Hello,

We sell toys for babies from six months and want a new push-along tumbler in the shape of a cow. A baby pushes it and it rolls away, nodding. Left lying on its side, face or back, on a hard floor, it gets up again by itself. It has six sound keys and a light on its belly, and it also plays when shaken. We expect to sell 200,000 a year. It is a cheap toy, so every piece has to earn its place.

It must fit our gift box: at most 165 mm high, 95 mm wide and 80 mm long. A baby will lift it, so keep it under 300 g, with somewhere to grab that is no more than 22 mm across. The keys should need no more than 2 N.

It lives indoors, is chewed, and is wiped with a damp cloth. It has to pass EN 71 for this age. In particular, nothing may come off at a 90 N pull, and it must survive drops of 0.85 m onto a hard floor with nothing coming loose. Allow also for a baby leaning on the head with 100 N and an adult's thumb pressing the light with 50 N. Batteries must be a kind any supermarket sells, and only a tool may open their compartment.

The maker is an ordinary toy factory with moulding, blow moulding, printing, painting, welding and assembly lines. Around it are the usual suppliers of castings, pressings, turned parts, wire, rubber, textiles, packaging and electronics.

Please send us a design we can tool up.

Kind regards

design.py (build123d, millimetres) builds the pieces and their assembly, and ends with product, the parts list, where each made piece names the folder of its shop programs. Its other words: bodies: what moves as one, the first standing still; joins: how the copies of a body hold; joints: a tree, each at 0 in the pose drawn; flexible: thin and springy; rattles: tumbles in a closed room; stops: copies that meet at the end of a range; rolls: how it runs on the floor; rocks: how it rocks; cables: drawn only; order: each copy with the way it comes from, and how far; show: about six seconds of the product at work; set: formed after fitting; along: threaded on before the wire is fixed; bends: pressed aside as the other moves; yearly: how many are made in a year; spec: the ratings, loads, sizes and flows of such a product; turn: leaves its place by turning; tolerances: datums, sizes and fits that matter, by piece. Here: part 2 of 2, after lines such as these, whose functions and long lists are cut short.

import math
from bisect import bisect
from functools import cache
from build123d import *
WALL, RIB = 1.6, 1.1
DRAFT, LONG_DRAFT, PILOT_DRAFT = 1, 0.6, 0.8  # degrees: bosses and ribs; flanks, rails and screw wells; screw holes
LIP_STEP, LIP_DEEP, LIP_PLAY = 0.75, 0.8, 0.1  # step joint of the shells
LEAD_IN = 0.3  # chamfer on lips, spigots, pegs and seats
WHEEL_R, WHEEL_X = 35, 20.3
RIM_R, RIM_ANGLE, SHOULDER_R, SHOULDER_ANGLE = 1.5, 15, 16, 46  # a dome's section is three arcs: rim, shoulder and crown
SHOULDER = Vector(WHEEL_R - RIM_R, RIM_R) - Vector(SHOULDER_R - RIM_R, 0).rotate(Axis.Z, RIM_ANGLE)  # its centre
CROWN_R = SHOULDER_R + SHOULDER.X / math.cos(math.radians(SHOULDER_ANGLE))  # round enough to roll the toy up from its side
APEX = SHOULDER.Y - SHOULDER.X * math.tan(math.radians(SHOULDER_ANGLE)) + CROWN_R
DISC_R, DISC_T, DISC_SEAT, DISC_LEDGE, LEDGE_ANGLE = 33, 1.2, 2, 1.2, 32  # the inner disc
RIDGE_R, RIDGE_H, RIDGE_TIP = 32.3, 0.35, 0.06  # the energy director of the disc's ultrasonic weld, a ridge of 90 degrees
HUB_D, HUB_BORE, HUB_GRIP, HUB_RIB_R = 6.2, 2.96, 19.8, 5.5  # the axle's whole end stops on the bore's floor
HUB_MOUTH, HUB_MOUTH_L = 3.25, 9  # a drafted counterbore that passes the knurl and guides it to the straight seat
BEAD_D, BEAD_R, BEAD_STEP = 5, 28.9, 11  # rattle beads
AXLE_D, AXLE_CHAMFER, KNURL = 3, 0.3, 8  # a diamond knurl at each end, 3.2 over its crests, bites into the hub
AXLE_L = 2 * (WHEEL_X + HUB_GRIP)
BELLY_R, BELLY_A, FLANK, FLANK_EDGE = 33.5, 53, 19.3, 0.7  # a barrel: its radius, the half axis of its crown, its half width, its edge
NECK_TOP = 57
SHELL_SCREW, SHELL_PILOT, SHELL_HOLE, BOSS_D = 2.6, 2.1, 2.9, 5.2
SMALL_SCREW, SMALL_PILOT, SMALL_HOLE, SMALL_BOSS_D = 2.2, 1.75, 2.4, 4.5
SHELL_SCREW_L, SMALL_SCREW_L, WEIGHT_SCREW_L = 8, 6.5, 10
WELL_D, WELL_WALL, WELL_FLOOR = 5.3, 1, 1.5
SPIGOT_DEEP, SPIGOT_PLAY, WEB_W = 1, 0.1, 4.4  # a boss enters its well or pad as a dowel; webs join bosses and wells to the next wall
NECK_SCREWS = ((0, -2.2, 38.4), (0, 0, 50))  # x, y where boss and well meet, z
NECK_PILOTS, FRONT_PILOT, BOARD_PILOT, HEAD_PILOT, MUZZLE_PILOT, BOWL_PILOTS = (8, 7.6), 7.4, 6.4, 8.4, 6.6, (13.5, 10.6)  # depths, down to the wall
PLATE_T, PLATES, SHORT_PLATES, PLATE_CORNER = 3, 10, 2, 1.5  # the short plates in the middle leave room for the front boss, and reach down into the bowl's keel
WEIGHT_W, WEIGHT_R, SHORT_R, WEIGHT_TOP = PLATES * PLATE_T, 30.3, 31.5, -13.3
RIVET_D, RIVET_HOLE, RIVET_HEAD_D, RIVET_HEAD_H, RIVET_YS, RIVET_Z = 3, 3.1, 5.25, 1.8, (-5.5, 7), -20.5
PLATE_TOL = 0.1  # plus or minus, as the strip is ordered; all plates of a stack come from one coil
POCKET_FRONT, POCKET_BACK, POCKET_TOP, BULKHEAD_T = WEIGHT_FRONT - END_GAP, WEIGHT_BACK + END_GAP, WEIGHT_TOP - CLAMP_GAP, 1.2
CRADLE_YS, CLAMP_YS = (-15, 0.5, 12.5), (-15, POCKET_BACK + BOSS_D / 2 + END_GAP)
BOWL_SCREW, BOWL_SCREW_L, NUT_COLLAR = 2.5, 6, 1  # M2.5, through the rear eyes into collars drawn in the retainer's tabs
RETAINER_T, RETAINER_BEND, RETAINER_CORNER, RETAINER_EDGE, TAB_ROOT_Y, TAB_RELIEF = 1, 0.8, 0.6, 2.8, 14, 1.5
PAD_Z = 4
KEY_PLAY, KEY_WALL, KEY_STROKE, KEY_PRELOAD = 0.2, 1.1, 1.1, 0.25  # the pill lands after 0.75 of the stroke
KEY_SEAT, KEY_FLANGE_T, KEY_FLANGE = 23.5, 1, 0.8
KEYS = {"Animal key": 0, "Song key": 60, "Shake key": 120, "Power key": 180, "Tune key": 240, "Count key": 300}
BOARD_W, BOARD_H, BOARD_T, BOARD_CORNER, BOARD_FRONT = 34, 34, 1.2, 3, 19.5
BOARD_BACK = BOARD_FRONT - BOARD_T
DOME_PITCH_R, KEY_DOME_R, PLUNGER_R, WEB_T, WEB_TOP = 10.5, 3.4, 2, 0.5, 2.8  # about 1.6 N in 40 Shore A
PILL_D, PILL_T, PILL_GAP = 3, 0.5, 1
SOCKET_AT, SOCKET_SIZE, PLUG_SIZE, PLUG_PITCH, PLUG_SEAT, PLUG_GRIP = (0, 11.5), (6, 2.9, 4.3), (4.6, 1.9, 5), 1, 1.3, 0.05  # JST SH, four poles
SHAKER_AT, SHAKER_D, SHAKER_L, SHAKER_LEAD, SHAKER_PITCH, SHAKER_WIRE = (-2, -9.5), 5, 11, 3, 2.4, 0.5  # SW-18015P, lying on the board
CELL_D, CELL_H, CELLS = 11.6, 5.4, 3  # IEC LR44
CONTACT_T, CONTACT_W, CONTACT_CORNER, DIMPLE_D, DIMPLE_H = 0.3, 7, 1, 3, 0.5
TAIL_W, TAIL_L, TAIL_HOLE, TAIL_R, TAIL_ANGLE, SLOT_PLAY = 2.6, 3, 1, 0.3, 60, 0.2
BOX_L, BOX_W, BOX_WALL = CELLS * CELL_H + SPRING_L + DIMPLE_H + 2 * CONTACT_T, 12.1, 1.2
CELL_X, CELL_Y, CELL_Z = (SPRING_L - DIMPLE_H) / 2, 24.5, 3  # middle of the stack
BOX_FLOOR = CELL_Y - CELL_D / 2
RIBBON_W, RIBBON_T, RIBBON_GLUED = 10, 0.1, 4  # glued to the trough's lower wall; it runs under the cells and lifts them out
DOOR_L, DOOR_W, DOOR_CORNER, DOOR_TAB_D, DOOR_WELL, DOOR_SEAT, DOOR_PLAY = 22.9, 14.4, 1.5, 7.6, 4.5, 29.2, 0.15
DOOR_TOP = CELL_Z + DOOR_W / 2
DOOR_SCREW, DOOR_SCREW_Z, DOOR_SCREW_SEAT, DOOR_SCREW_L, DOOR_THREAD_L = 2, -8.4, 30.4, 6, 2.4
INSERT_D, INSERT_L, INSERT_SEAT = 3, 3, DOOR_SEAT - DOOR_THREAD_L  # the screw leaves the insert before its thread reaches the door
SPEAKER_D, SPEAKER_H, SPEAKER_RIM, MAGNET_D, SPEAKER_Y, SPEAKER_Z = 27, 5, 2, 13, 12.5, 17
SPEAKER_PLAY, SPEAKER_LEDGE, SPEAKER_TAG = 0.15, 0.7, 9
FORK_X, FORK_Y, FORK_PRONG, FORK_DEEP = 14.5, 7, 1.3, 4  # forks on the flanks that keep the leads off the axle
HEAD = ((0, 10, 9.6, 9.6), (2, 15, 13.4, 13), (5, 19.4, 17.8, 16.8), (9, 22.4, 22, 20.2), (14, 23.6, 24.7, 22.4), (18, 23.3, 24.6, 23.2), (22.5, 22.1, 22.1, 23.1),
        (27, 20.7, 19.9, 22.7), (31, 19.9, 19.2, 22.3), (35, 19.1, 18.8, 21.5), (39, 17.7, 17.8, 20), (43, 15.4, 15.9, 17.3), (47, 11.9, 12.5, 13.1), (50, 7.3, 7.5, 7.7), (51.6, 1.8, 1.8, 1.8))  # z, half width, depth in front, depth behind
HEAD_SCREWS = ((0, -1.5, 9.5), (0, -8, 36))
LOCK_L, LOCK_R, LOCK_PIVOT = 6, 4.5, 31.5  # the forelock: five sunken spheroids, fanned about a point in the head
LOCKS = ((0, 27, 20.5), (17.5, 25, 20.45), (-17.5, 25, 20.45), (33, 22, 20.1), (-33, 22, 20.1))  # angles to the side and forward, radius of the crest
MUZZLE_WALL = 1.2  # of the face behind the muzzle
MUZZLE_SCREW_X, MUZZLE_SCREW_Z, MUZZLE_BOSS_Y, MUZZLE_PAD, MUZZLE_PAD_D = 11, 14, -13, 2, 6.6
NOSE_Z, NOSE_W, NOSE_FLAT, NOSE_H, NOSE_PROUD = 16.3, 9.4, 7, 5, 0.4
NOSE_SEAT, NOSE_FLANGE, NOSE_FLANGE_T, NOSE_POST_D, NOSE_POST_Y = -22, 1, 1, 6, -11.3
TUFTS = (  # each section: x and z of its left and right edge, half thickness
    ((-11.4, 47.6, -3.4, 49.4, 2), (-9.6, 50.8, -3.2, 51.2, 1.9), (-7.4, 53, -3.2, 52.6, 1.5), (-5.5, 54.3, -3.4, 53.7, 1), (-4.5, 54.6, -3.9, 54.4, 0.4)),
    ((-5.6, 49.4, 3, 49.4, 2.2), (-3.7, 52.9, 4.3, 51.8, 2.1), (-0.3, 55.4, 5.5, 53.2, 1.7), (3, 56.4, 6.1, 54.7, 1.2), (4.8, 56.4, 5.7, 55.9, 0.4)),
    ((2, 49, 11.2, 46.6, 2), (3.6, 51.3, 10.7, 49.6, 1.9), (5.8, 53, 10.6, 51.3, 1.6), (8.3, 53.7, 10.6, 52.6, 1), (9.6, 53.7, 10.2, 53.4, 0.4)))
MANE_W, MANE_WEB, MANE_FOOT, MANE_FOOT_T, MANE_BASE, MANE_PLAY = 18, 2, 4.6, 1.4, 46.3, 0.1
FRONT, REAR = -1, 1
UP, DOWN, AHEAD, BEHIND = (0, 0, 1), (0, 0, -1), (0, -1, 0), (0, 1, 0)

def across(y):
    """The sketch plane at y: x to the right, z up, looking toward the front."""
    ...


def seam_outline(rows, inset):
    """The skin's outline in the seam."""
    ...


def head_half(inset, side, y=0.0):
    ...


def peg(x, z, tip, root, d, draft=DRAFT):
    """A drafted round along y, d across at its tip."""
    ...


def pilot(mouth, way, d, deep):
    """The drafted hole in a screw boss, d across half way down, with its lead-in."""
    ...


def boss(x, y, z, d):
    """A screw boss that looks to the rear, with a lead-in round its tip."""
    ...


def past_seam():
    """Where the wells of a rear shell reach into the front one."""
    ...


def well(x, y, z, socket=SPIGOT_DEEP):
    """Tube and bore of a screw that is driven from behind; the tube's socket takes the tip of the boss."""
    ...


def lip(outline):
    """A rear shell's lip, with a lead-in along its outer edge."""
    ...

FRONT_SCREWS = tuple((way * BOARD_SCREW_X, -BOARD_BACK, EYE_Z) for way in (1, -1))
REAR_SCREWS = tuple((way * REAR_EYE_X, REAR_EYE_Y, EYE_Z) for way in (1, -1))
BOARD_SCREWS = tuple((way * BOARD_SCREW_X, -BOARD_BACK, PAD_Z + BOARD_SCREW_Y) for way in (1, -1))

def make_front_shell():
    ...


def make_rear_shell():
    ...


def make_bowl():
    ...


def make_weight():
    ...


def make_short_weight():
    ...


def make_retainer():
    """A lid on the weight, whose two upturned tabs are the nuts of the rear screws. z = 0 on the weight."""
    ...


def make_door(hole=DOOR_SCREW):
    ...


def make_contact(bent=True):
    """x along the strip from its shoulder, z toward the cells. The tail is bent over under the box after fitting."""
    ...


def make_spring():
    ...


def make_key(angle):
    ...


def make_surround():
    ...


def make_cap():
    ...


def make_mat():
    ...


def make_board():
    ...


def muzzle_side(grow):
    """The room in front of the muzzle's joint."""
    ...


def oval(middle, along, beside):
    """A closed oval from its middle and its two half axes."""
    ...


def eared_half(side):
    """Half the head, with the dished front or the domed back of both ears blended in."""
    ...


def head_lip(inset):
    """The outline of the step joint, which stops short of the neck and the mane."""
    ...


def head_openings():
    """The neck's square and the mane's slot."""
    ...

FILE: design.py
def forelock():
    with BuildPart() as lock:
        with BuildSketch():
            Ellipse(LOCK_R, LOCK_L)
            split(bisect_by=Plane.YZ)
        revolve(axis=Axis.Y)
    return [Pos(0, 0, LOCK_PIVOT) * Rot(0, aside, 0) * Rot(forward, 0, 0) * Pos(0, 0, crest - LOCK_R) * Rot(0, 90, 0) * lock.part for aside, forward, crest in LOCKS]


def nose_outline(grow):
    w, flat, h = NOSE_W / 2 + 1.1 * grow, NOSE_FLAT / 2 + 0.6 * grow, NOSE_H / 2 + grow
    with BuildSketch() as outline:
        with Locations((0, NOSE_Z)):
            Polygon((w, 0), (flat, h), (-flat, h), (-w, 0), (-flat, -h), (flat, -h), align=None)
    return outline.sketch


MUZZLE_SCREWS = tuple((way * MUZZLE_SCREW_X, MUZZLE_BOSS_Y, MUZZLE_SCREW_Z) for way in (1, -1))


def make_face_shell():
    with BuildPart() as room:
        add(head_half(WALL, FRONT, 1.0))
        add(muzzle_side(MUZZLE_WALL), mode=Mode.SUBTRACT)
        for x, y, z in HEAD_SCREWS:
            add(boss(x, y, z, BOSS_D), mode=Mode.SUBTRACT)
    with BuildPart() as shell:
        add(eared_half(FRONT))
        add(forelock())
        add(muzzle_side(0), mode=Mode.SUBTRACT)
        add(room.part, mode=Mode.SUBTRACT)
        with BuildSketch(across(-LIP_DEEP)):
            add(head_lip(LIP_STEP))
        extrude(amount=-2 * LIP_DEEP, mode=Mode.SUBTRACT)
        add(head_openings(), mode=Mode.SUBTRACT)
        add(peg(0, NOSE_Z, NOSE_SEAT + NOSE_FLANGE_T, NOSE_POST_Y, NOSE_POST_D))  # post behind the nose
        add(peg(0, NOSE_Z, NOSE_SEAT + NOSE_FLANGE_T + MUZZLE_WALL, NOSE_POST_Y + 1, NOSE_POST_D - 2 * MUZZLE_WALL), mode=Mode.SUBTRACT)
        for x, y, z in MUZZLE_SCREWS:
            add(peg(x, z, y - SPIGOT_DEEP, y + MUZZLE_PAD, MUZZLE_PAD_D))
            add(peg(x, z, y, y - 2 * SPIGOT_DEEP, SMALL_BOSS_D + 2 * SPIGOT_PLAY), mode=Mode.SUBTRACT)
            add(peg(x, z, y + MUZZLE_PAD, 0, 5), mode=Mode.SUBTRACT)
            add(peg(x, z, y - 1, 0, SMALL_HOLE), mode=Mode.SUBTRACT)
        for x, y, z in HEAD_SCREWS:
            add(pilot((x, y, z), AHEAD, SHELL_PILOT, HEAD_PILOT), mode=Mode.SUBTRACT)
    return shell.part


def make_head_back():
    wells = [well(*at) for at in HEAD_SCREWS]
    with BuildPart() as shell:
        add(eared_half(REAR))
        add(lip(head_lip(LIP_STEP + LIP_PLAY)))
        add(head_half(WALL, REAR, -WALL).cut(*(tube for tube, _ in wells)), mode=Mode.SUBTRACT)
        add([tube & past_seam() for tube, _ in wells])
        add([bore for _, bore in wells], mode=Mode.SUBTRACT)
        add(head_openings(), mode=Mode.SUBTRACT)
    return shell.part


def make_muzzle():
    with BuildPart() as room:
        add(head_half(WALL, FRONT, 1.0))
        for x, y, z in MUZZLE_SCREWS:
            add(boss(x, y, z, SMALL_BOSS_D), mode=Mode.SUBTRACT)
        with BuildSketch(across(NOSE_SEAT)):  # seat of the nose
            add(nose_outline(NOSE_FLANGE))
        extrude(amount=5, mode=Mode.SUBTRACT)
    with BuildPart() as muzzle:
        add(head_half(0, FRONT))
        add(muzzle_side(0), mode=Mode.INTERSECT)
        add(room.part, mode=Mode.SUBTRACT)
        with BuildSketch(across(NOSE_SEAT + 1)):
            add(nose_outline(0.1))
        extrude(amount=6, taper=DRAFT, mode=Mode.SUBTRACT)
        with BuildSketch(across(NOSE_SEAT)):  # lead-in
            add(nose_outline(0.1 + LEAD_IN))
        extrude(amount=2 * LEAD_IN, taper=45, mode=Mode.SUBTRACT)
        for x, y, z in MUZZLE_SCREWS:
            add(pilot((x, y, z), AHEAD, SMALL_PILOT, MUZZLE_PILOT), mode=Mode.SUBTRACT)
    return muzzle.part


def make_nose():
    with BuildPart() as nose:
        with BuildSketch(across(NOSE_SEAT)):
            add(nose_outline(0))
        extrude(amount=6, taper=DRAFT)
        add(Pos(0, -NOSE_PROUD, 0) * head_half(0, FRONT), mode=Mode.INTERSECT)
        with BuildSketch(across(NOSE_SEAT)):
            add(nose_outline(NOSE_FLANGE))
        extrude(amount=-NOSE_FLANGE_T)
        with BuildSketch(across(NOSE_SEAT + NOSE_FLANGE_T)):
            add(nose_outline(-1.2))
        extrude(amount=2.5, taper=DRAFT, mode=Mode.SUBTRACT)
    return nose.part


def tuft(sections):
    return Solid.make_loft([oval(Vector(x0 + x1, 0, z0 + z1) / 2, Vector(x1 - x0, 0, z1 - z0) / 2, Vector(0, half, 0)) for x0, z0, x1, z1, half in sections])


def make_mane():
    under = WALL + 0.35
    with BuildPart() as mane:
        add([tuft(sections) for sections in TUFTS])
        with BuildSketch(Plane.XZ):
            add(seam_outline(HEAD, -MANE_PLAY))
        extrude(amount=MANE_FOOT, both=True, mode=Mode.SUBTRACT)
        for inset, thick in ((-0.4, MANE_WEB), (under, MANE_FOOT)):  # web and foot
            with BuildSketch(Plane.XZ):
                add(seam_outline(HEAD, inset))
                add(seam_outline(HEAD, under + MANE_FOOT_T), mode=Mode.SUBTRACT)
                with Locations((0, MANE_BASE)):
                    Rectangle(MANE_W, 16, align=(Align.CENTER, Align.MIN), mode=Mode.INTERSECT)
            extrude(amount=thick / 2, both=True)
    return mane.part


# Wheels

def dome_arcs(inset, angle):
    """Shoulder and crown of a dome, moved inward by inset, from that angle on the shoulder to the apex."""
    outward = Vector(1, 0).rotate(Axis.Z, angle)
    with BuildLine(mode=Mode.PRIVATE):
        shoulder = JernArc(SHOULDER + outward * (SHOULDER_R - inset), outward.rotate(Axis.Z, 90), SHOULDER_R - inset, SHOULDER_ANGLE - angle)
        crown = JernArc(shoulder @ 1, shoulder % 1, CROWN_R - inset, 90 - SHOULDER_ANGLE)
    return shoulder, crown


def make_dome():
    apex, outside, inside = APEX - WALL, dome_arcs(0, RIM_ANGLE), dome_arcs(WALL, LEDGE_ANGLE)
    mouth = HUB_MOUTH / 2 + HUB_MOUTH_L * math.tan(math.radians(LONG_DRAFT))
    with BuildPart() as dome:
        with BuildSketch(Plane.XZ):
            with BuildLine():
                rim = JernArc((WHEEL_R - RIM_R, 0), (1, 0), RIM_R, 90 + RIM_ANGLE)
                add([*outside, *inside])
                Line(outside[1] @ 1, inside[1] @ 1)
                Polyline(inside[0] @ 0, (DISC_R - DISC_LEDGE, DISC_SEAT), (DISC_R, DISC_SEAT), (DISC_R + 0.05, LEAD_IN), (DISC_R + 0.05 + LEAD_IN, 0), rim @ 0)
            make_face()
            Polygon((HUB_D / 2 - LEAD_IN, 0), (HUB_D / 2, LEAD_IN), (HUB_D / 2 + apex * math.tan(math.radians(LONG_DRAFT)), apex + 0.3), (0, apex + 0.3), (0, HUB_GRIP),
                    (HUB_BORE / 2 - AXLE_CHAMFER, HUB_GRIP), (HUB_BORE / 2, HUB_GRIP - AXLE_CHAMFER), (HUB_BORE / 2, HUB_MOUTH_L + LEAD_IN), (HUB_MOUTH / 2, HUB_MOUTH_L),
                    (mouth, LEAD_IN), (mouth + LEAD_IN, 0), align=None)  # hub
        revolve(axis=Axis.Z)
        with BuildSketch(Plane.XY.offset(DISC_SEAT)):  # its ribs
            with PolarLocations(HUB_RIB_R, 4, 45):
                Rectangle(HUB_RIB_R - HUB_D / 2 + 0.5, RIB, align=(Align.MAX, Align.CENTER))
        extrude(amount=apex - DISC_SEAT + 0.3, taper=-LONG_DRAFT)
    return dome.part


def make_disc():
    """As it lies under the horn, on the tip of its energy director; the weld melts that ridge and sinks the disc onto the ledge."""
    face = DISC_SEAT - RIDGE_H
    with BuildPart() as disc:
        with BuildSketch(Plane.XZ):
            with Locations((HUB_D / 2 + 0.2, face)):
                Rectangle(DISC_R - HUB_D / 2 - 0.3, DISC_T, align=(Align.MIN, Align.MAX))
            with Locations((RIDGE_R, face)):
                Trapezoid(2 * RIDGE_H + RIDGE_TIP, RIDGE_H, 45, align=(Align.CENTER, Align.MIN))
        revolve(axis=Axis.Z)
    return disc.part


def make_axle():
    with BuildPart() as axle:
        Cylinder(AXLE_D / 2, AXLE_L)
        chamfer(axle.edges().filter_by(GeomType.CIRCLE), AXLE_CHAMFER)
    return axle.part


# Bought parts

def make_screw(d, long, machine=False, waist=0.0):
    """Cross-recessed pan head: a pointed screw for plastics or a machine screw, which a waist makes captive."""
    head, high = (2 * d, 0.8 * d) if machine else (1.9 * d, 0.83 * d)
    neck = [(0.75, 0), (0.75, -waist), (d / 2, -waist)] if waist else [(d / 2, 0)]
    shank = [*neck, (d / 2, 0.2 - long), (d / 2 - 0.2, -long)] if machine else [*neck, (d / 2, 0.8 * d - long), (0.1 * d, -long)]
    with BuildPart() as screw:
        with BuildSketch(Plane.XZ):
            Polygon((0, high), (0.33 * head, high), (head / 2, 0.58 * high), (head / 2, 0), *shank, (0, -long), align=None)
        revolve(axis=Axis.Z)
        with BuildSketch(Plane.XY.offset(high)):
            with PolarLocations(0, 2, angular_range=180):
                Rectangle(0.55 * head, 0.12 * head)
        extrude(amount=-0.55 * high, mode=Mode.SUBTRACT)
    return screw.part


def make_rivet():
    with BuildPart() as rivet:
        with BuildSketch(Plane.XZ):
            with BuildLine():
                for z, way in ((0, 1), (-WEIGHT_W, -1)):
                    SagittaArc((0, z + way * RIVET_HEAD_H), (RIVET_HEAD_D / 2, z), way * 0.45)
                Polyline((RIVET_HEAD_D / 2, 0), (RIVET_D / 2, 0), (RIVET_D / 2, -WEIGHT_W), (RIVET_HEAD_D / 2, -WEIGHT_W))
                Line((0, RIVET_HEAD_H), (0, -WEIGHT_W - RIVET_HEAD_H))
            make_face()
        revolve(axis=Axis.Z)
    return rivet.part


def make_ribbon():
    """Down the trough's lower wall, under the cells and back over them."""
    wall = lambda y: CELL_Z - BOX_W / 2 - (y - BOX_FLOOR) * math.tan(math.radians(DRAFT)) + RIBBON_T / 2
    top, r = DOOR_SEAT - 0.5, (CELL_D + RIBBON_T) / 2
    with BuildPart() as ribbon:
        with BuildSketch(Plane.YZ):
            with BuildLine():
                Polyline((top, wall(top)), (top - RIBBON_GLUED, wall(top - RIBBON_GLUED)))
                TangentArc((CELL_Y - r, CELL_Z), (top - RIBBON_GLUED, wall(top - RIBBON_GLUED)), tangent=(0, -1))
                CenterArc((CELL_Y, CELL_Z), r, 180, -220)
            trace(line_width=RIBBON_T)
        extrude(amount=RIBBON_W / 2, both=True)
    return ribbon.part


def make_insert():
    with BuildPart() as insert:
        with BuildSketch():
            Circle(INSERT_D / 2)
            Circle(DOOR_SCREW / 2, mode=Mode.SUBTRACT)
        extrude(amount=-INSERT_L)
    return insert.part


def make_cell():
    with BuildPart() as cell:
        Cylinder(CELL_D / 2, CELL_H - 0.5, align=(Align.CENTER, Align.CENTER, Align.MIN))
        fillet(cell.edges().filter_by(GeomType.CIRCLE), 0.4)
        Cylinder(4.5, CELL_H, align=(Align.CENTER, Align.CENTER, Align.MIN))  # minus cap
    return cell.part


def make_speaker():
    rim = SPEAKER_D / 2
    with BuildPart() as speaker:
        with BuildSketch(Plane.XZ):
            Polygon((0, 0.6), (4, 1.4), (rim - 1.5, 0.4), (rim - 1.5, 0), (rim, 0), (rim, SPEAKER_RIM), (rim - 2, SPEAKER_RIM + 0.6), (MAGNET_D / 2, SPEAKER_RIM + 0.6), (MAGNET_D / 2, SPEAKER_H), (0, SPEAKER_H), align=None)
        revolve(axis=Axis.Z)
        with Locations((0, -SPEAKER_TAG, SPEAKER_RIM + 0.9)):  # solder tags
            Box(8, 3, 0.6)
    return speaker.part


def make_socket():
    with BuildPart() as socket:
        Box(*SOCKET_SIZE, align=(Align.CENTER, Align.CENTER, Align.MIN))
        with Locations((0, 0, PLUG_SEAT)):
            Box(PLUG_SIZE[0] - PLUG_GRIP, *PLUG_SIZE[1:], align=(Align.CENTER, Align.CENTER, Align.MIN), mode=Mode.SUBTRACT)
            with Locations((0, PLUG_SIZE[1] / 2, 0)):  # keyway
                Box(1.2, 0.6, PLUG_SIZE[2], align=(Align.CENTER, Align.CENTER, Align.MIN), mode=Mode.SUBTRACT)
    return socket.part


def make_plug():
    with BuildPart() as plug:
        Box(*PLUG_SIZE, align=(Align.CENTER, Align.CENTER, Align.MIN))
        with Locations((0, PLUG_SIZE[1] / 2, 0)):
            Box(1.1, 0.5, PLUG_SIZE[2], align=(Align.CENTER, Align.CENTER, Align.MIN))
        with Locations((0, 0, PLUG_SIZE[2])):
            Box(SOCKET_SIZE[0] + 1, SOCKET_SIZE[1], 1.5, align=(Align.CENTER, Align.CENTER, Align.MAX))
    return plug.part


def make_shaker():
    with BuildPart() as shaker:
        with Locations((0, 0, SHAKER_D / 2)):
            Cylinder(SHAKER_D / 2, SHAKER_L, rotation=(0, 90, 0))
        with Locations((SHAKER_L / 2 + SHAKER_LEAD, 0, 0)):  # both leads leave one end, and are bent down to their pads
            with GridLocations(0, SHAKER_PITCH, 1, 2):
                Cylinder(SHAKER_WIRE / 2, (SHAKER_D + SHAKER_WIRE) / 2 + 0.1, align=(Align.CENTER, Align.CENTER, Align.MIN))
        with Locations((SHAKER_L / 2, 0, SHAKER_D / 2)):
            with GridLocations(0, SHAKER_PITCH, 1, 2):
                Box(SHAKER_LEAD, 0.8 * SHAKER_WIRE, 0.8 * SHAKER_WIRE, align=(Align.MIN, Align.CENTER, Align.CENTER))
    return shaker.part


def make_pill():
    with BuildPart() as pill:
        Cylinder(PILL_D / 2, PILL_T, align=(Align.CENTER, Align.CENTER, Align.MIN))
    return pill.part


def make_bead():
    with BuildPart() as bead:
        Sphere(BEAD_D / 2)
    return bead.part


if __name__ == "__main__":
    body = Pos(0, 0, WHEEL_R)
    head = body * Pos(0, 0, NECK_TOP)
    pad = body * Pos(0, 0, PAD_Z) * Rot(90, 0, 0)
    board_back = pad * Pos(0, 0, BOARD_BACK)
    wheels = [body * Rot(0, way * 90, 0) * Pos(0, 0, WHEEL_X) for way in (1, -1)]
    from_behind, to_front = Rot(-90, 0, 0), Rot(90, 0, 0)
    dome, disc, bead, cell, contact, pill = make_dome(), make_disc(), make_bead(), make_cell(), make_contact(), make_pill()
    shell_screw, small_screw, weight_screw = make_screw(SHELL_SCREW, SHELL_SCREW_L), make_screw(SMALL_SCREW, SMALL_SCREW_L), make_screw(SHELL_SCREW, WEIGHT_SCREW_L)
    weight, short_weight, rivet, bowl_screw = make_weight(), make_short_weight(), make_rivet(), make_screw(BOWL_SCREW, BOWL_SCREW_L, machine=True)
    stack = [body * Location(Plane.YZ.offset(k * PLATE_T - WEIGHT_W / 2)) for k in range(PLATES)]
    outer = (PLATES - SHORT_PLATES) // 2
    assembly = Compound(children=[
        body * make_front_shell(),  # Front shell-1
        body * make_rear_shell(),  # Rear shell-1
        body * make_bowl(),  # Bowl-1
        *[place * weight for place in stack[:outer] + stack[-outer:]],  # Weight
        *[place * short_weight for place in stack[outer:-outer]],  # Short weight
        *[body * Pos(WEIGHT_W / 2, y, RIVET_Z) * Rot(0, 90, 0) * rivet for y in RIVET_YS],  # Rivet
        body * Pos(0, 0, WEIGHT_TOP) * make_retainer(),  # Retainer-1
        *[body * Pos(0, y, WEIGHT_TOP + RETAINER_T) * weight_screw for y in CLAMP_YS],  # Weight screw
        *[body * Pos(at) * from_behind * weight_screw for at in FRONT_SCREWS],  # Weight screw
        *[body * Pos(x, y + WELL_FLOOR, z) * from_behind * bowl_screw for x, y, z in REAR_SCREWS],  # Bowl screw
        pad * make_surround(),  # Key surround-1
        pad * make_key(KEYS["Animal key"]),  # Animal key-1
        pad * make_key(KEYS["Song key"]),  # Song key-1
        pad * make_key(KEYS["Shake key"]),  # Shake key-1
        pad * make_key(KEYS["Power key"]),  # Power key-1
        pad * make_key(KEYS["Tune key"]),  # Tune key-1
        pad * make_key(KEYS["Count key"]),  # Count key-1
        pad * make_cap(),  # Light cap-1
        pad * Pos(0, 0, BOARD_FRONT) * make_mat(),  # Key mat-1
        *[pad * Rot(0, 0, angle) * Pos(DOME_PITCH_R, 0, BOARD_FRONT + PILL_GAP) * pill for angle in KEYS.values()],  # Carbon pill
        board_back * make_board(),  # Sound board-1
        board_back * Pos(*SOCKET_AT) * Rot(180, 0, 0) * make_socket(),  # Socket-1
        board_back * Pos(*SOCKET_AT, -PLUG_SEAT) * Rot(180, 0, 0) * make_plug(),  # Plug-1
        board_back * Pos(*SHAKER_AT) * Rot(180, 0, 0) * make_shaker(),  # Shake switch-1
        *[body * Pos(at) * from_behind * small_screw for at in BOARD_SCREWS],  # Small screw
        *[body * Pos(x, y + WELL_FLOOR, z) * from_behind * shell_screw for x, y, z in NECK_SCREWS],  # Shell screw
        body * Pos(0, SPEAKER_Y, SPEAKER_Z) * to_front * make_speaker(),  # Speaker-1
        *[body * Location(Plane((way * BOX_L / 2, BOX_FLOOR, CELL_Z), x_dir=(0, 1, 0), z_dir=(-way, 0, 0))) * contact for way in (1, -1)],  # Cell contact
        body * Pos(CONTACT_T - BOX_L / 2, CELL_Y, CELL_Z) * Rot(0, 90, 0) * make_spring(),  # Cell spring-1
        *[body * Pos(CELL_X + (k + 1 - CELLS / 2) * CELL_H, CELL_Y, CELL_Z) * Rot(0, -90, 0) * cell for k in range(CELLS)],  # Cell
        body * Pos(CELL_X, 0, 0) * make_ribbon(),  # Cell ribbon-1
        body * Pos(0, INSERT_SEAT - INSERT_L, DOOR_SCREW_Z) * to_front * make_insert(),  # Door insert-1
        body * make_door(),  # Cell door-1
        body * Pos(0, DOOR_SCREW_SEAT, DOOR_SCREW_Z) * from_behind * make_screw(DOOR_SCREW, DOOR_SCREW_L, machine=True, waist=DOOR_SCREW_L - DOOR_THREAD_L),  # Door screw-1
        head * make_face_shell(),  # Face shell-1
        head * make_head_back(),  # Head back-1
        head * make_muzzle(),  # Muzzle-1
        head * make_nose(),  # Nose-1
        head * make_mane(),  # Mane-1
        *[head * Pos(x, y + MUZZLE_PAD, z) * from_behind * small_screw for x, y, z in MUZZLE_SCREWS],  # Small screw
        *[head * Pos(x, y + WELL_FLOOR, z) * from_behind * shell_screw for x, y, z in HEAD_SCREWS],  # Shell screw
        body * Rot(0, 90, 0) * make_axle(),  # Axle-1
        *[wheel * dome for wheel in wheels],  # Wheel dome
        *[wheel * disc for wheel in wheels],  # Wheel disc
        *[body * Rot(k * BEAD_STEP, 0, 0) * Pos(way * (WHEEL_X + DISC_SEAT + BEAD_D / 2), 0, -BEAD_R) * bead for way in (1, -1) for k in (-1, 0, 1)],  # Rattle bead
    ])

SHELL, GLOSS = "#f4f4f2 plastic", "#14141e plastic"
KEY_COPIES = [f"{name}-1" for name in KEYS]
BEADS = [f"Rattle bead-{k}" for k in range(1, 7)]
PILLS = [f"Carbon pill-{k}" for k in range(1, 7)]
STACK = [*(f"Weight-{k}" for k in range(1, 5)), "Short weight-1", "Short weight-2", *(f"Weight-{k}" for k in range(5, 9))]
PAD = [0, -KEY_SEAT, WHEEL_R + PAD_Z]
AXLE = [0, 0, WHEEL_R]


def moulded(name, finish, material="ABS"):
    return {name: {"folder": name.lower().replace(" ", "_"), "material": material, "finish": finish}}


def lead(pole, shift, end):
    """A 28 AWG wire from one pole of the plug, in a slack loop through its fork, to its solder tag; poles 0 and 1 run on the -x side."""
    way = 1 if pole > 1 else -1
    start = [(pole - 1.5) * PLUG_PITCH, PLUG_SEAT + PLUG_SIZE[2] - BOARD_BACK, WHEEL_R + PAD_Z + SOCKET_AT[1]]
    points = [*(((x + dx * shift, y, z + dz * shift), heading) for (x, y, z), heading, (dx, dz) in LEAD_LOOP), *end]
    return [["body", start, BEHIND], *(["body", [way * x, y, WHEEL_R + z], [way * dx, dy, dz]] for (x, y, z), (dx, dy, dz) in points)]


LEAD_D, FORK_SLOT_X = 0.8, (FORK_X + FORK_PRONG + FLANK - WALL) / 2
LEAD_LOOP = (  # place, heading, and the way that the two leads of a side lie apart; 80 mm from plug to fork, so that the back can lie beside the body
    ((6, -3, 9), (1, 0, 0), (0, 1)), ((14, -10, 15), UP, (-1, 0)), ((8, -13, 26), (-1, 0, 0), (0, -1)), ((2.5, -5, 31), BEHIND, (1, 0)), ((10, 3, 29), (1, 0, 0), (0, 1)),
    ((FORK_SLOT_X, FORK_Y - 1, SPEAKER_Z), DOWN, (1, 0)))
TAIL_SLANT, TAIL_DROP = math.sin(math.radians(TAIL_ANGLE)), math.cos(math.radians(TAIL_ANGLE))
CELL_LEAD = (((BOX_L / 2 + (TAIL_L - TAIL_W / 2) * TAIL_SLANT, BOX_FLOOR - BOX_WALL - TAIL_L * TAIL_DROP, CELL_Z), (-TAIL_DROP, TAIL_SLANT, 0)),)
SPEAKER_LEAD = (((9, 5, 8), (-1, 0, 0)), ((2.5, SPEAKER_Y - SPEAKER_RIM - 1.2, SPEAKER_Z - SPEAKER_TAG), BEHIND))

product = {
    "name": "Toy robot",
    "yearly": 200000,
    "pieces": {
        **{k: v for name in ("Front shell", "Rear shell", "Bowl", "Face shell", "Head back", *KEYS) for k, v in moulded(name, SHELL).items()},
        **{k: v for name in ("Key surround", "Nose", "Mane", "Wheel dome", "Wheel disc") for k, v in moulded(name, GLOSS).items()},
        "Cell door": {"folder": "cell_door", "material": "ABS", "finish": SHELL,
                      "threads": [{"male": False, "d": DOOR_SCREW, "pitch": 0.4, "from": [0, DOOR_SCREW_SEAT, DOOR_SCREW_Z], "to": [0, DOOR_SEAT, DOOR_SCREW_Z]}]},
        **moulded("Muzzle", "#9698a8 plastic"),
        **moulded("Light cap", "#f8f8f6 plastic", "PC"),  # opal
        **moulded("Key mat", "light grey rubber", "silicone"),
        "Weight": {"folder": "weight", "material": "galvanised steel DX51D", "finish": "zinc steel"},
        "Short weight": {"folder": "short_weight", "material": "galvanised steel DX51D", "finish": "zinc steel"},
        "Axle": {"folder": "axle", "material": "cold-heading steel C10C", "finish": "nickel steel"},
        "Retainer": {"folder": "retainer", "material": "galvanised steel DX51D", "finish": "zinc steel",
                     "threads": [{"male": False, "d": BOWL_SCREW, "pitch": 0.45, "from": [x, POCKET_BACK, z - WEIGHT_TOP], "to": [x, POCKET_BACK - RETAINER_T - NUT_COLLAR, z - WEIGHT_TOP]} for x, _, z in REAR_SCREWS]},
        "Cell contact": {"folder": "cell_contact", "material": "brass C260", "finish": "nickel", "set": True},
        "Cell spring": {"folder": "cell_spring", "material": "spring steel", "finish": "nickel steel"},
        "Sound board": {"folder": "sound_board", "material": "FR4", "finish": "green plastic"},
        "Shell screw": {"bought": "TAPPING 2.6x8"},
        "Small screw": {"bought": "TAPPING 2.2x6.5"},
        "Weight screw": {"bought": "TAPPING 2.6x10"},
        "Bowl screw": {"bought": "ISO7045 M2.5x6"},
        "Rivet": {"bought": "RIVET 3x30"},
        "Cell ribbon": {"bought": "polyester pull ribbon 10 x 0.1", "material": "fabric", "finish": "red fabric", "grams": 0.04, "flexible": True},
        "Door screw": {"bought": "captive pan head screw M2x6, waisted, with locking patch", "material": "steel", "finish": "nickel steel", "grams": 0.2,
                       "threads": [{"male": True, "d": 2, "pitch": 0.4, "from": [0, 0, DOOR_THREAD_L - DOOR_SCREW_L], "to": [0, 0, -DOOR_SCREW_L]}]},
        "Door insert": {"bought": "INSERT M2x3"},
        "Cell": {"bought": "alkaline button cell LR44 1.5 V", "material": "steel", "finish": "nickel steel", "grams": 1.9},
        "Speaker": {"bought": "film-cone speaker 27 mm 32 ohm 0.25 W", "material": "steel", "finish": "zinc steel", "grams": 4.5},
        "Shake switch": {"bought": "spring vibration switch SW-18015P", "material": "brass", "finish": "black plastic", "grams": 0.3},  # closed by its own inertia when the toy is shaken
        "Socket": {"bought": "socket JST SH BM04B-SRSS", "material": "PA6", "finish": "ivory plastic", "grams": 0.1},
        "Plug": {"bought": "plug JST SHR-04V-S-B with crimp contacts", "material": "PA6", "finish": "white plastic", "grams": 0.1},
        "Carbon pill": {"bought": "conductive carbon contact pill 3 x 0.5", "material": "silicone", "finish": "black rubber", "grams": 0.01},
        "Rattle bead": {"bought": "plastic bead 5 mm", "material": "PS", "finish": "yellow plastic", "grams": 0.07, "rattles": True},
    },
    "bodies": {"body": ["Front shell-1"], "wheels": ["Axle-1", "Wheel dome-1", "Wheel dome-2", "Wheel disc-1", "Wheel disc-2", *BEADS], **{name.lower(): [f"{name}-1"] for name in KEYS}},
    "joins": [
        *([f"Wheel dome-{k}", "Axle-1", "press"] for k in (1, 2)),
        *([f"Wheel disc-{k}", f"Wheel dome-{k}", "weld"] for k in (1, 2)),  # ultrasonic, all round the disc's energy director
        *([f"Cell contact-{k}", "Rear shell-1", "stake"] for k in (1, 2)),  # the tail is bent over, not upset
        ["Cell spring-1", "Cell contact-2", "solder"],
        *([pill, "Key mat-1", "overmould"] for pill in PILLS),
        ["Door insert-1", "Rear shell-1", "press"],  # knurled, and melted into its seat
        ["Speaker-1", "Rear shell-1", "glue"],
        ["Cell ribbon-1", "Rear shell-1", "glue"],
        ["Socket-1", "Sound board-1", "solder"],
        ["Shake switch-1", "Sound board-1", "solder"],
        ["Shake switch-1", "Sound board-1", "glue"],
        ["Plug-1", "Socket-1", "press"],  # a friction lock, which pulls apart by hand
    ],

    "joints": [
        {"name": "wheel roll", "type": "hinge", "on": "body", "moves": "wheels", "at": AXLE, "axis": [1, 0, 0]},
        *({"name": name.lower(), "type": "slide", "on": "body", "moves": name.lower(), "axis": BEHIND, "range": [0, KEY_STROKE],
           "at": [DOME_PITCH_R * math.cos(math.radians(angle)), PAD[1], PAD[2] + DOME_PITCH_R * math.sin(math.radians(angle))]} for name, angle in KEYS.items()),
    ],
    "stops": [{"joint": name.lower(), "at": at, "between": [f"{name}-1", stop]} for name in KEYS for at, stop in ((0, "Key surround-1"), (KEY_STROKE, "Sound board-1"))],
    "bends": [["Key mat-1", key] for key in KEY_COPIES],
    "rolls": {"along": AHEAD, "wheels": [["wheel roll", "Wheel dome-1", "Wheel dome-2"]]},
    "rocks": {"axis": [1, 0, 0], "centre": AXLE, "range": [-97, 97]},  # until the head meets the floor; the body may swing alone, on standing wheels
    # Supply: three LR44 cells, 4.5 V behind about 15 ohm, by the red and black leads to the socket's outer poles; Q1 guards against reversed cells.
    # Speaker: on U2's bridge, by the two yellow leads on the inner poles; under 0.1 W. Keys, shake switch and LEDs are on the board, at U1's pins.
    # No main switch: the power key sends U1 to sleep. A dab of hot-melt in each fork takes the pull off the solder tags.
    "cables": [
        {"d": LEAD_D, "finish": "black plastic", "through": lead(0, LEAD_D / 2, CELL_LEAD)},
        {"d": LEAD_D, "finish": "yellow plastic", "through": lead(1, -LEAD_D / 2, SPEAKER_LEAD)},
        {"d": LEAD_D, "finish": "yellow plastic", "through": lead(2, -LEAD_D / 2, SPEAKER_LEAD)},
        {"d": LEAD_D, "finish": "red plastic", "through": lead(3, LEAD_D / 2, CELL_LEAD)},
    ],
    "order": [
        {"put": ["Front shell-1"]},
        {"put": ["Key surround-1"], "from": BEHIND, "travel": 40},
        {"put": [*KEY_COPIES, "Light cap-1"], "from": BEHIND, "travel": 40},
        {"group": "mat", "steps": [{"put": PILLS}, {"put": ["Key mat-1"], "from": AHEAD, "travel": 10}]},
        {"put": ["@mat"], "from": BEHIND, "travel": 30},
        {"group": "board", "steps": [{"put": ["Sound board-1"]}, {"put": ["Socket-1", "Shake switch-1"], "from": BEHIND, "travel": 10}]},
        {"put": ["@board"], "from": BEHIND, "travel": 30},
        {"put": ["Small screw-1", "Small screw-2"], "from": BEHIND, "travel": 30},
        {"group": "stack", "steps": [
            {"put": STACK[:1]},
            *({"put": [blank], "from": [1, 0, 0], "travel": 10} for blank in STACK[1:]),
            {"put": ["Rivet-1", "Rivet-2"], "from": [1, 0, 0], "travel": 35}]},
        {"group": "ballast", "steps": [
            {"put": ["Bowl-1"]},
            {"put": ["@stack"], "from": UP, "travel": 30},
            {"put": ["Retainer-1"], "from": UP, "travel": 15},
            {"put": ["Weight screw-1", "Weight screw-2"], "from": UP, "travel": 20}]},
        {"put": ["@ballast"], "from": DOWN, "travel": 20},
        {"put": ["Weight screw-3", "Weight screw-4"], "from": BEHIND, "travel": 60},
        {"put": ["Axle-1"], "from": BEHIND, "travel": 35},
        {"put": ["Plug-1"], "from": BEHIND, "travel": 10},  # its leads are soldered to the back first, which is held beside the body meanwhile
        {"group": "back", "steps": [
            {"put": ["Rear shell-1"]},
            {"put": ["Door insert-1", "Speaker-1"], "from": AHEAD, "travel": 50},
            {"group": "minus", "steps": [{"put": ["Cell contact-2"]}, {"put": ["Cell spring-1"], "from": [1, 0, 0], "travel": 5}]},
            {"put": ["@minus"], "from": BEHIND, "travel": 25},
            {"put": ["Cell contact-1"], "from": BEHIND, "travel": 25},
            {"put": ["Cell ribbon-1"], "from": BEHIND, "travel": 20}]},
        {"put": ["@back"], "path": [[0, 35, 0], [30, 0, 0]]},
        {"put": ["Shell screw-1", "Shell screw-2", "Bowl screw-1", "Bowl screw-2"], "from": BEHIND, "travel": 35},
        {"group": "face", "steps": [
            {"put": ["Muzzle-1"]},
            {"put": ["Nose-1"], "from": BEHIND, "travel": 20},
            {"put": ["Face shell-1"], "from": BEHIND, "travel": 20},
            {"put": ["Small screw-3", "Small screw-4"], "from": BEHIND, "travel": 20}]},
        {"put": ["@face"], "from": AHEAD, "travel": 20},
        {"put": ["Mane-1"], "from": BEHIND, "travel": 10},  # the toy lies face down
        {"put": ["Head back-1"], "from": BEHIND, "travel": 25},
        {"put": ["Shell screw-3", "Shell screw-4"], "from": BEHIND, "travel": 40},
        *(step for k, way in ((1, 1), (2, -1)) for step in (  # each wheel is pressed on until the axle bottoms in its hub
            {"group": f"wheel {k}", "steps": [
                {"put": [f"Wheel dome-{k}"]},
                {"put": BEADS[3 * k - 3:3 * k], "from": [-way, 0, 0], "travel": 15},
                {"put": [f"Wheel disc-{k}"], "from": [-way, 0, 0], "travel": 10}]},
            {"put": [f"@wheel {k}"], "from": [way, 0, 0], "travel": 25})),
        {"put": ["Cell-1"], "from": BEHIND, "travel": 20},
        {"put": ["Cell-3"], "from": BEHIND, "travel": 20},
        {"put": ["Cell-2"], "from": BEHIND, "travel": 20},
        {"put": ["Cell door-1"], "turn": {"at": [0, math.sqrt(BELLY_R**2 - DOOR_TOP**2), WHEEL_R + DOOR_TOP], "axis": [1, 0, 0], "angle": 50}, "from": BEHIND, "travel": 15},
        {"put": ["Door screw-1"], "from": BEHIND, "travel": 10},
    ],
    "show": [
        {"move": {"power key": KEY_STROKE}, "seconds": 0.3},
        {"move": {"power key": 0, "song key": KEY_STROKE}, "light": True, "seconds": 0.3},
        {"move": {"song key": 0, "roll": 120, "rock": -30}, "seconds": 1.1},
        {"move": {"roll": 220, "rock": 60}, "seconds": 1.2},
        {"move": {"roll": 110, "rock": -45}, "seconds": 1.1},
        {"move": {"roll": 0, "rock": 20}, "seconds": 1},
        {"move": {"rock": 0, "animal key": KEY_STROKE}, "seconds": 0.5},
        {"move": {"animal key": 0, "count key": KEY_STROKE}, "seconds": 0.2},
        {"move": {"count key": 0, "tune key": KEY_STROKE}, "seconds": 0.2},
        {"move": {"tune key": 0, "shake key": KEY_STROKE}, "seconds": 0.2},
        {"move": {"shake key": 0}, "seconds": 0.2},
    ],
    "tolerances": {name: {"datums": [[0, RIVET_Z, 0]], "features": [{"at": [0, RIVET_Z, PLATE_T], "place": PLATE_TOL}]} for name in ("Weight", "Short weight")},
    "spec": {
        "grams": 218,
        "volts": 4.5,
        "loads": [  # the pull test for toys, a baby that leans on the head, and a thumb on the centre disc
            {"on": "Head back-1", "newtons": 90, "way": UP},
            {"on": "Mane-1", "newtons": 90, "way": UP},
            {"on": "Wheel dome-1", "newtons": 90, "way": [1, 0, 0]},
            {"on": "Face shell-1", "newtons": 100, "way": DOWN},
            {"on": "Light cap-1", "newtons": 50, "way": BEHIND},
            *({"on": "Weight-4", "newtons": 400, "way": way} for way in (DOWN, AHEAD, BEHIND, [1, 0, 0]))]},  # the ballast in the toy drop of 0.85 m, stopped in 3 mm
}
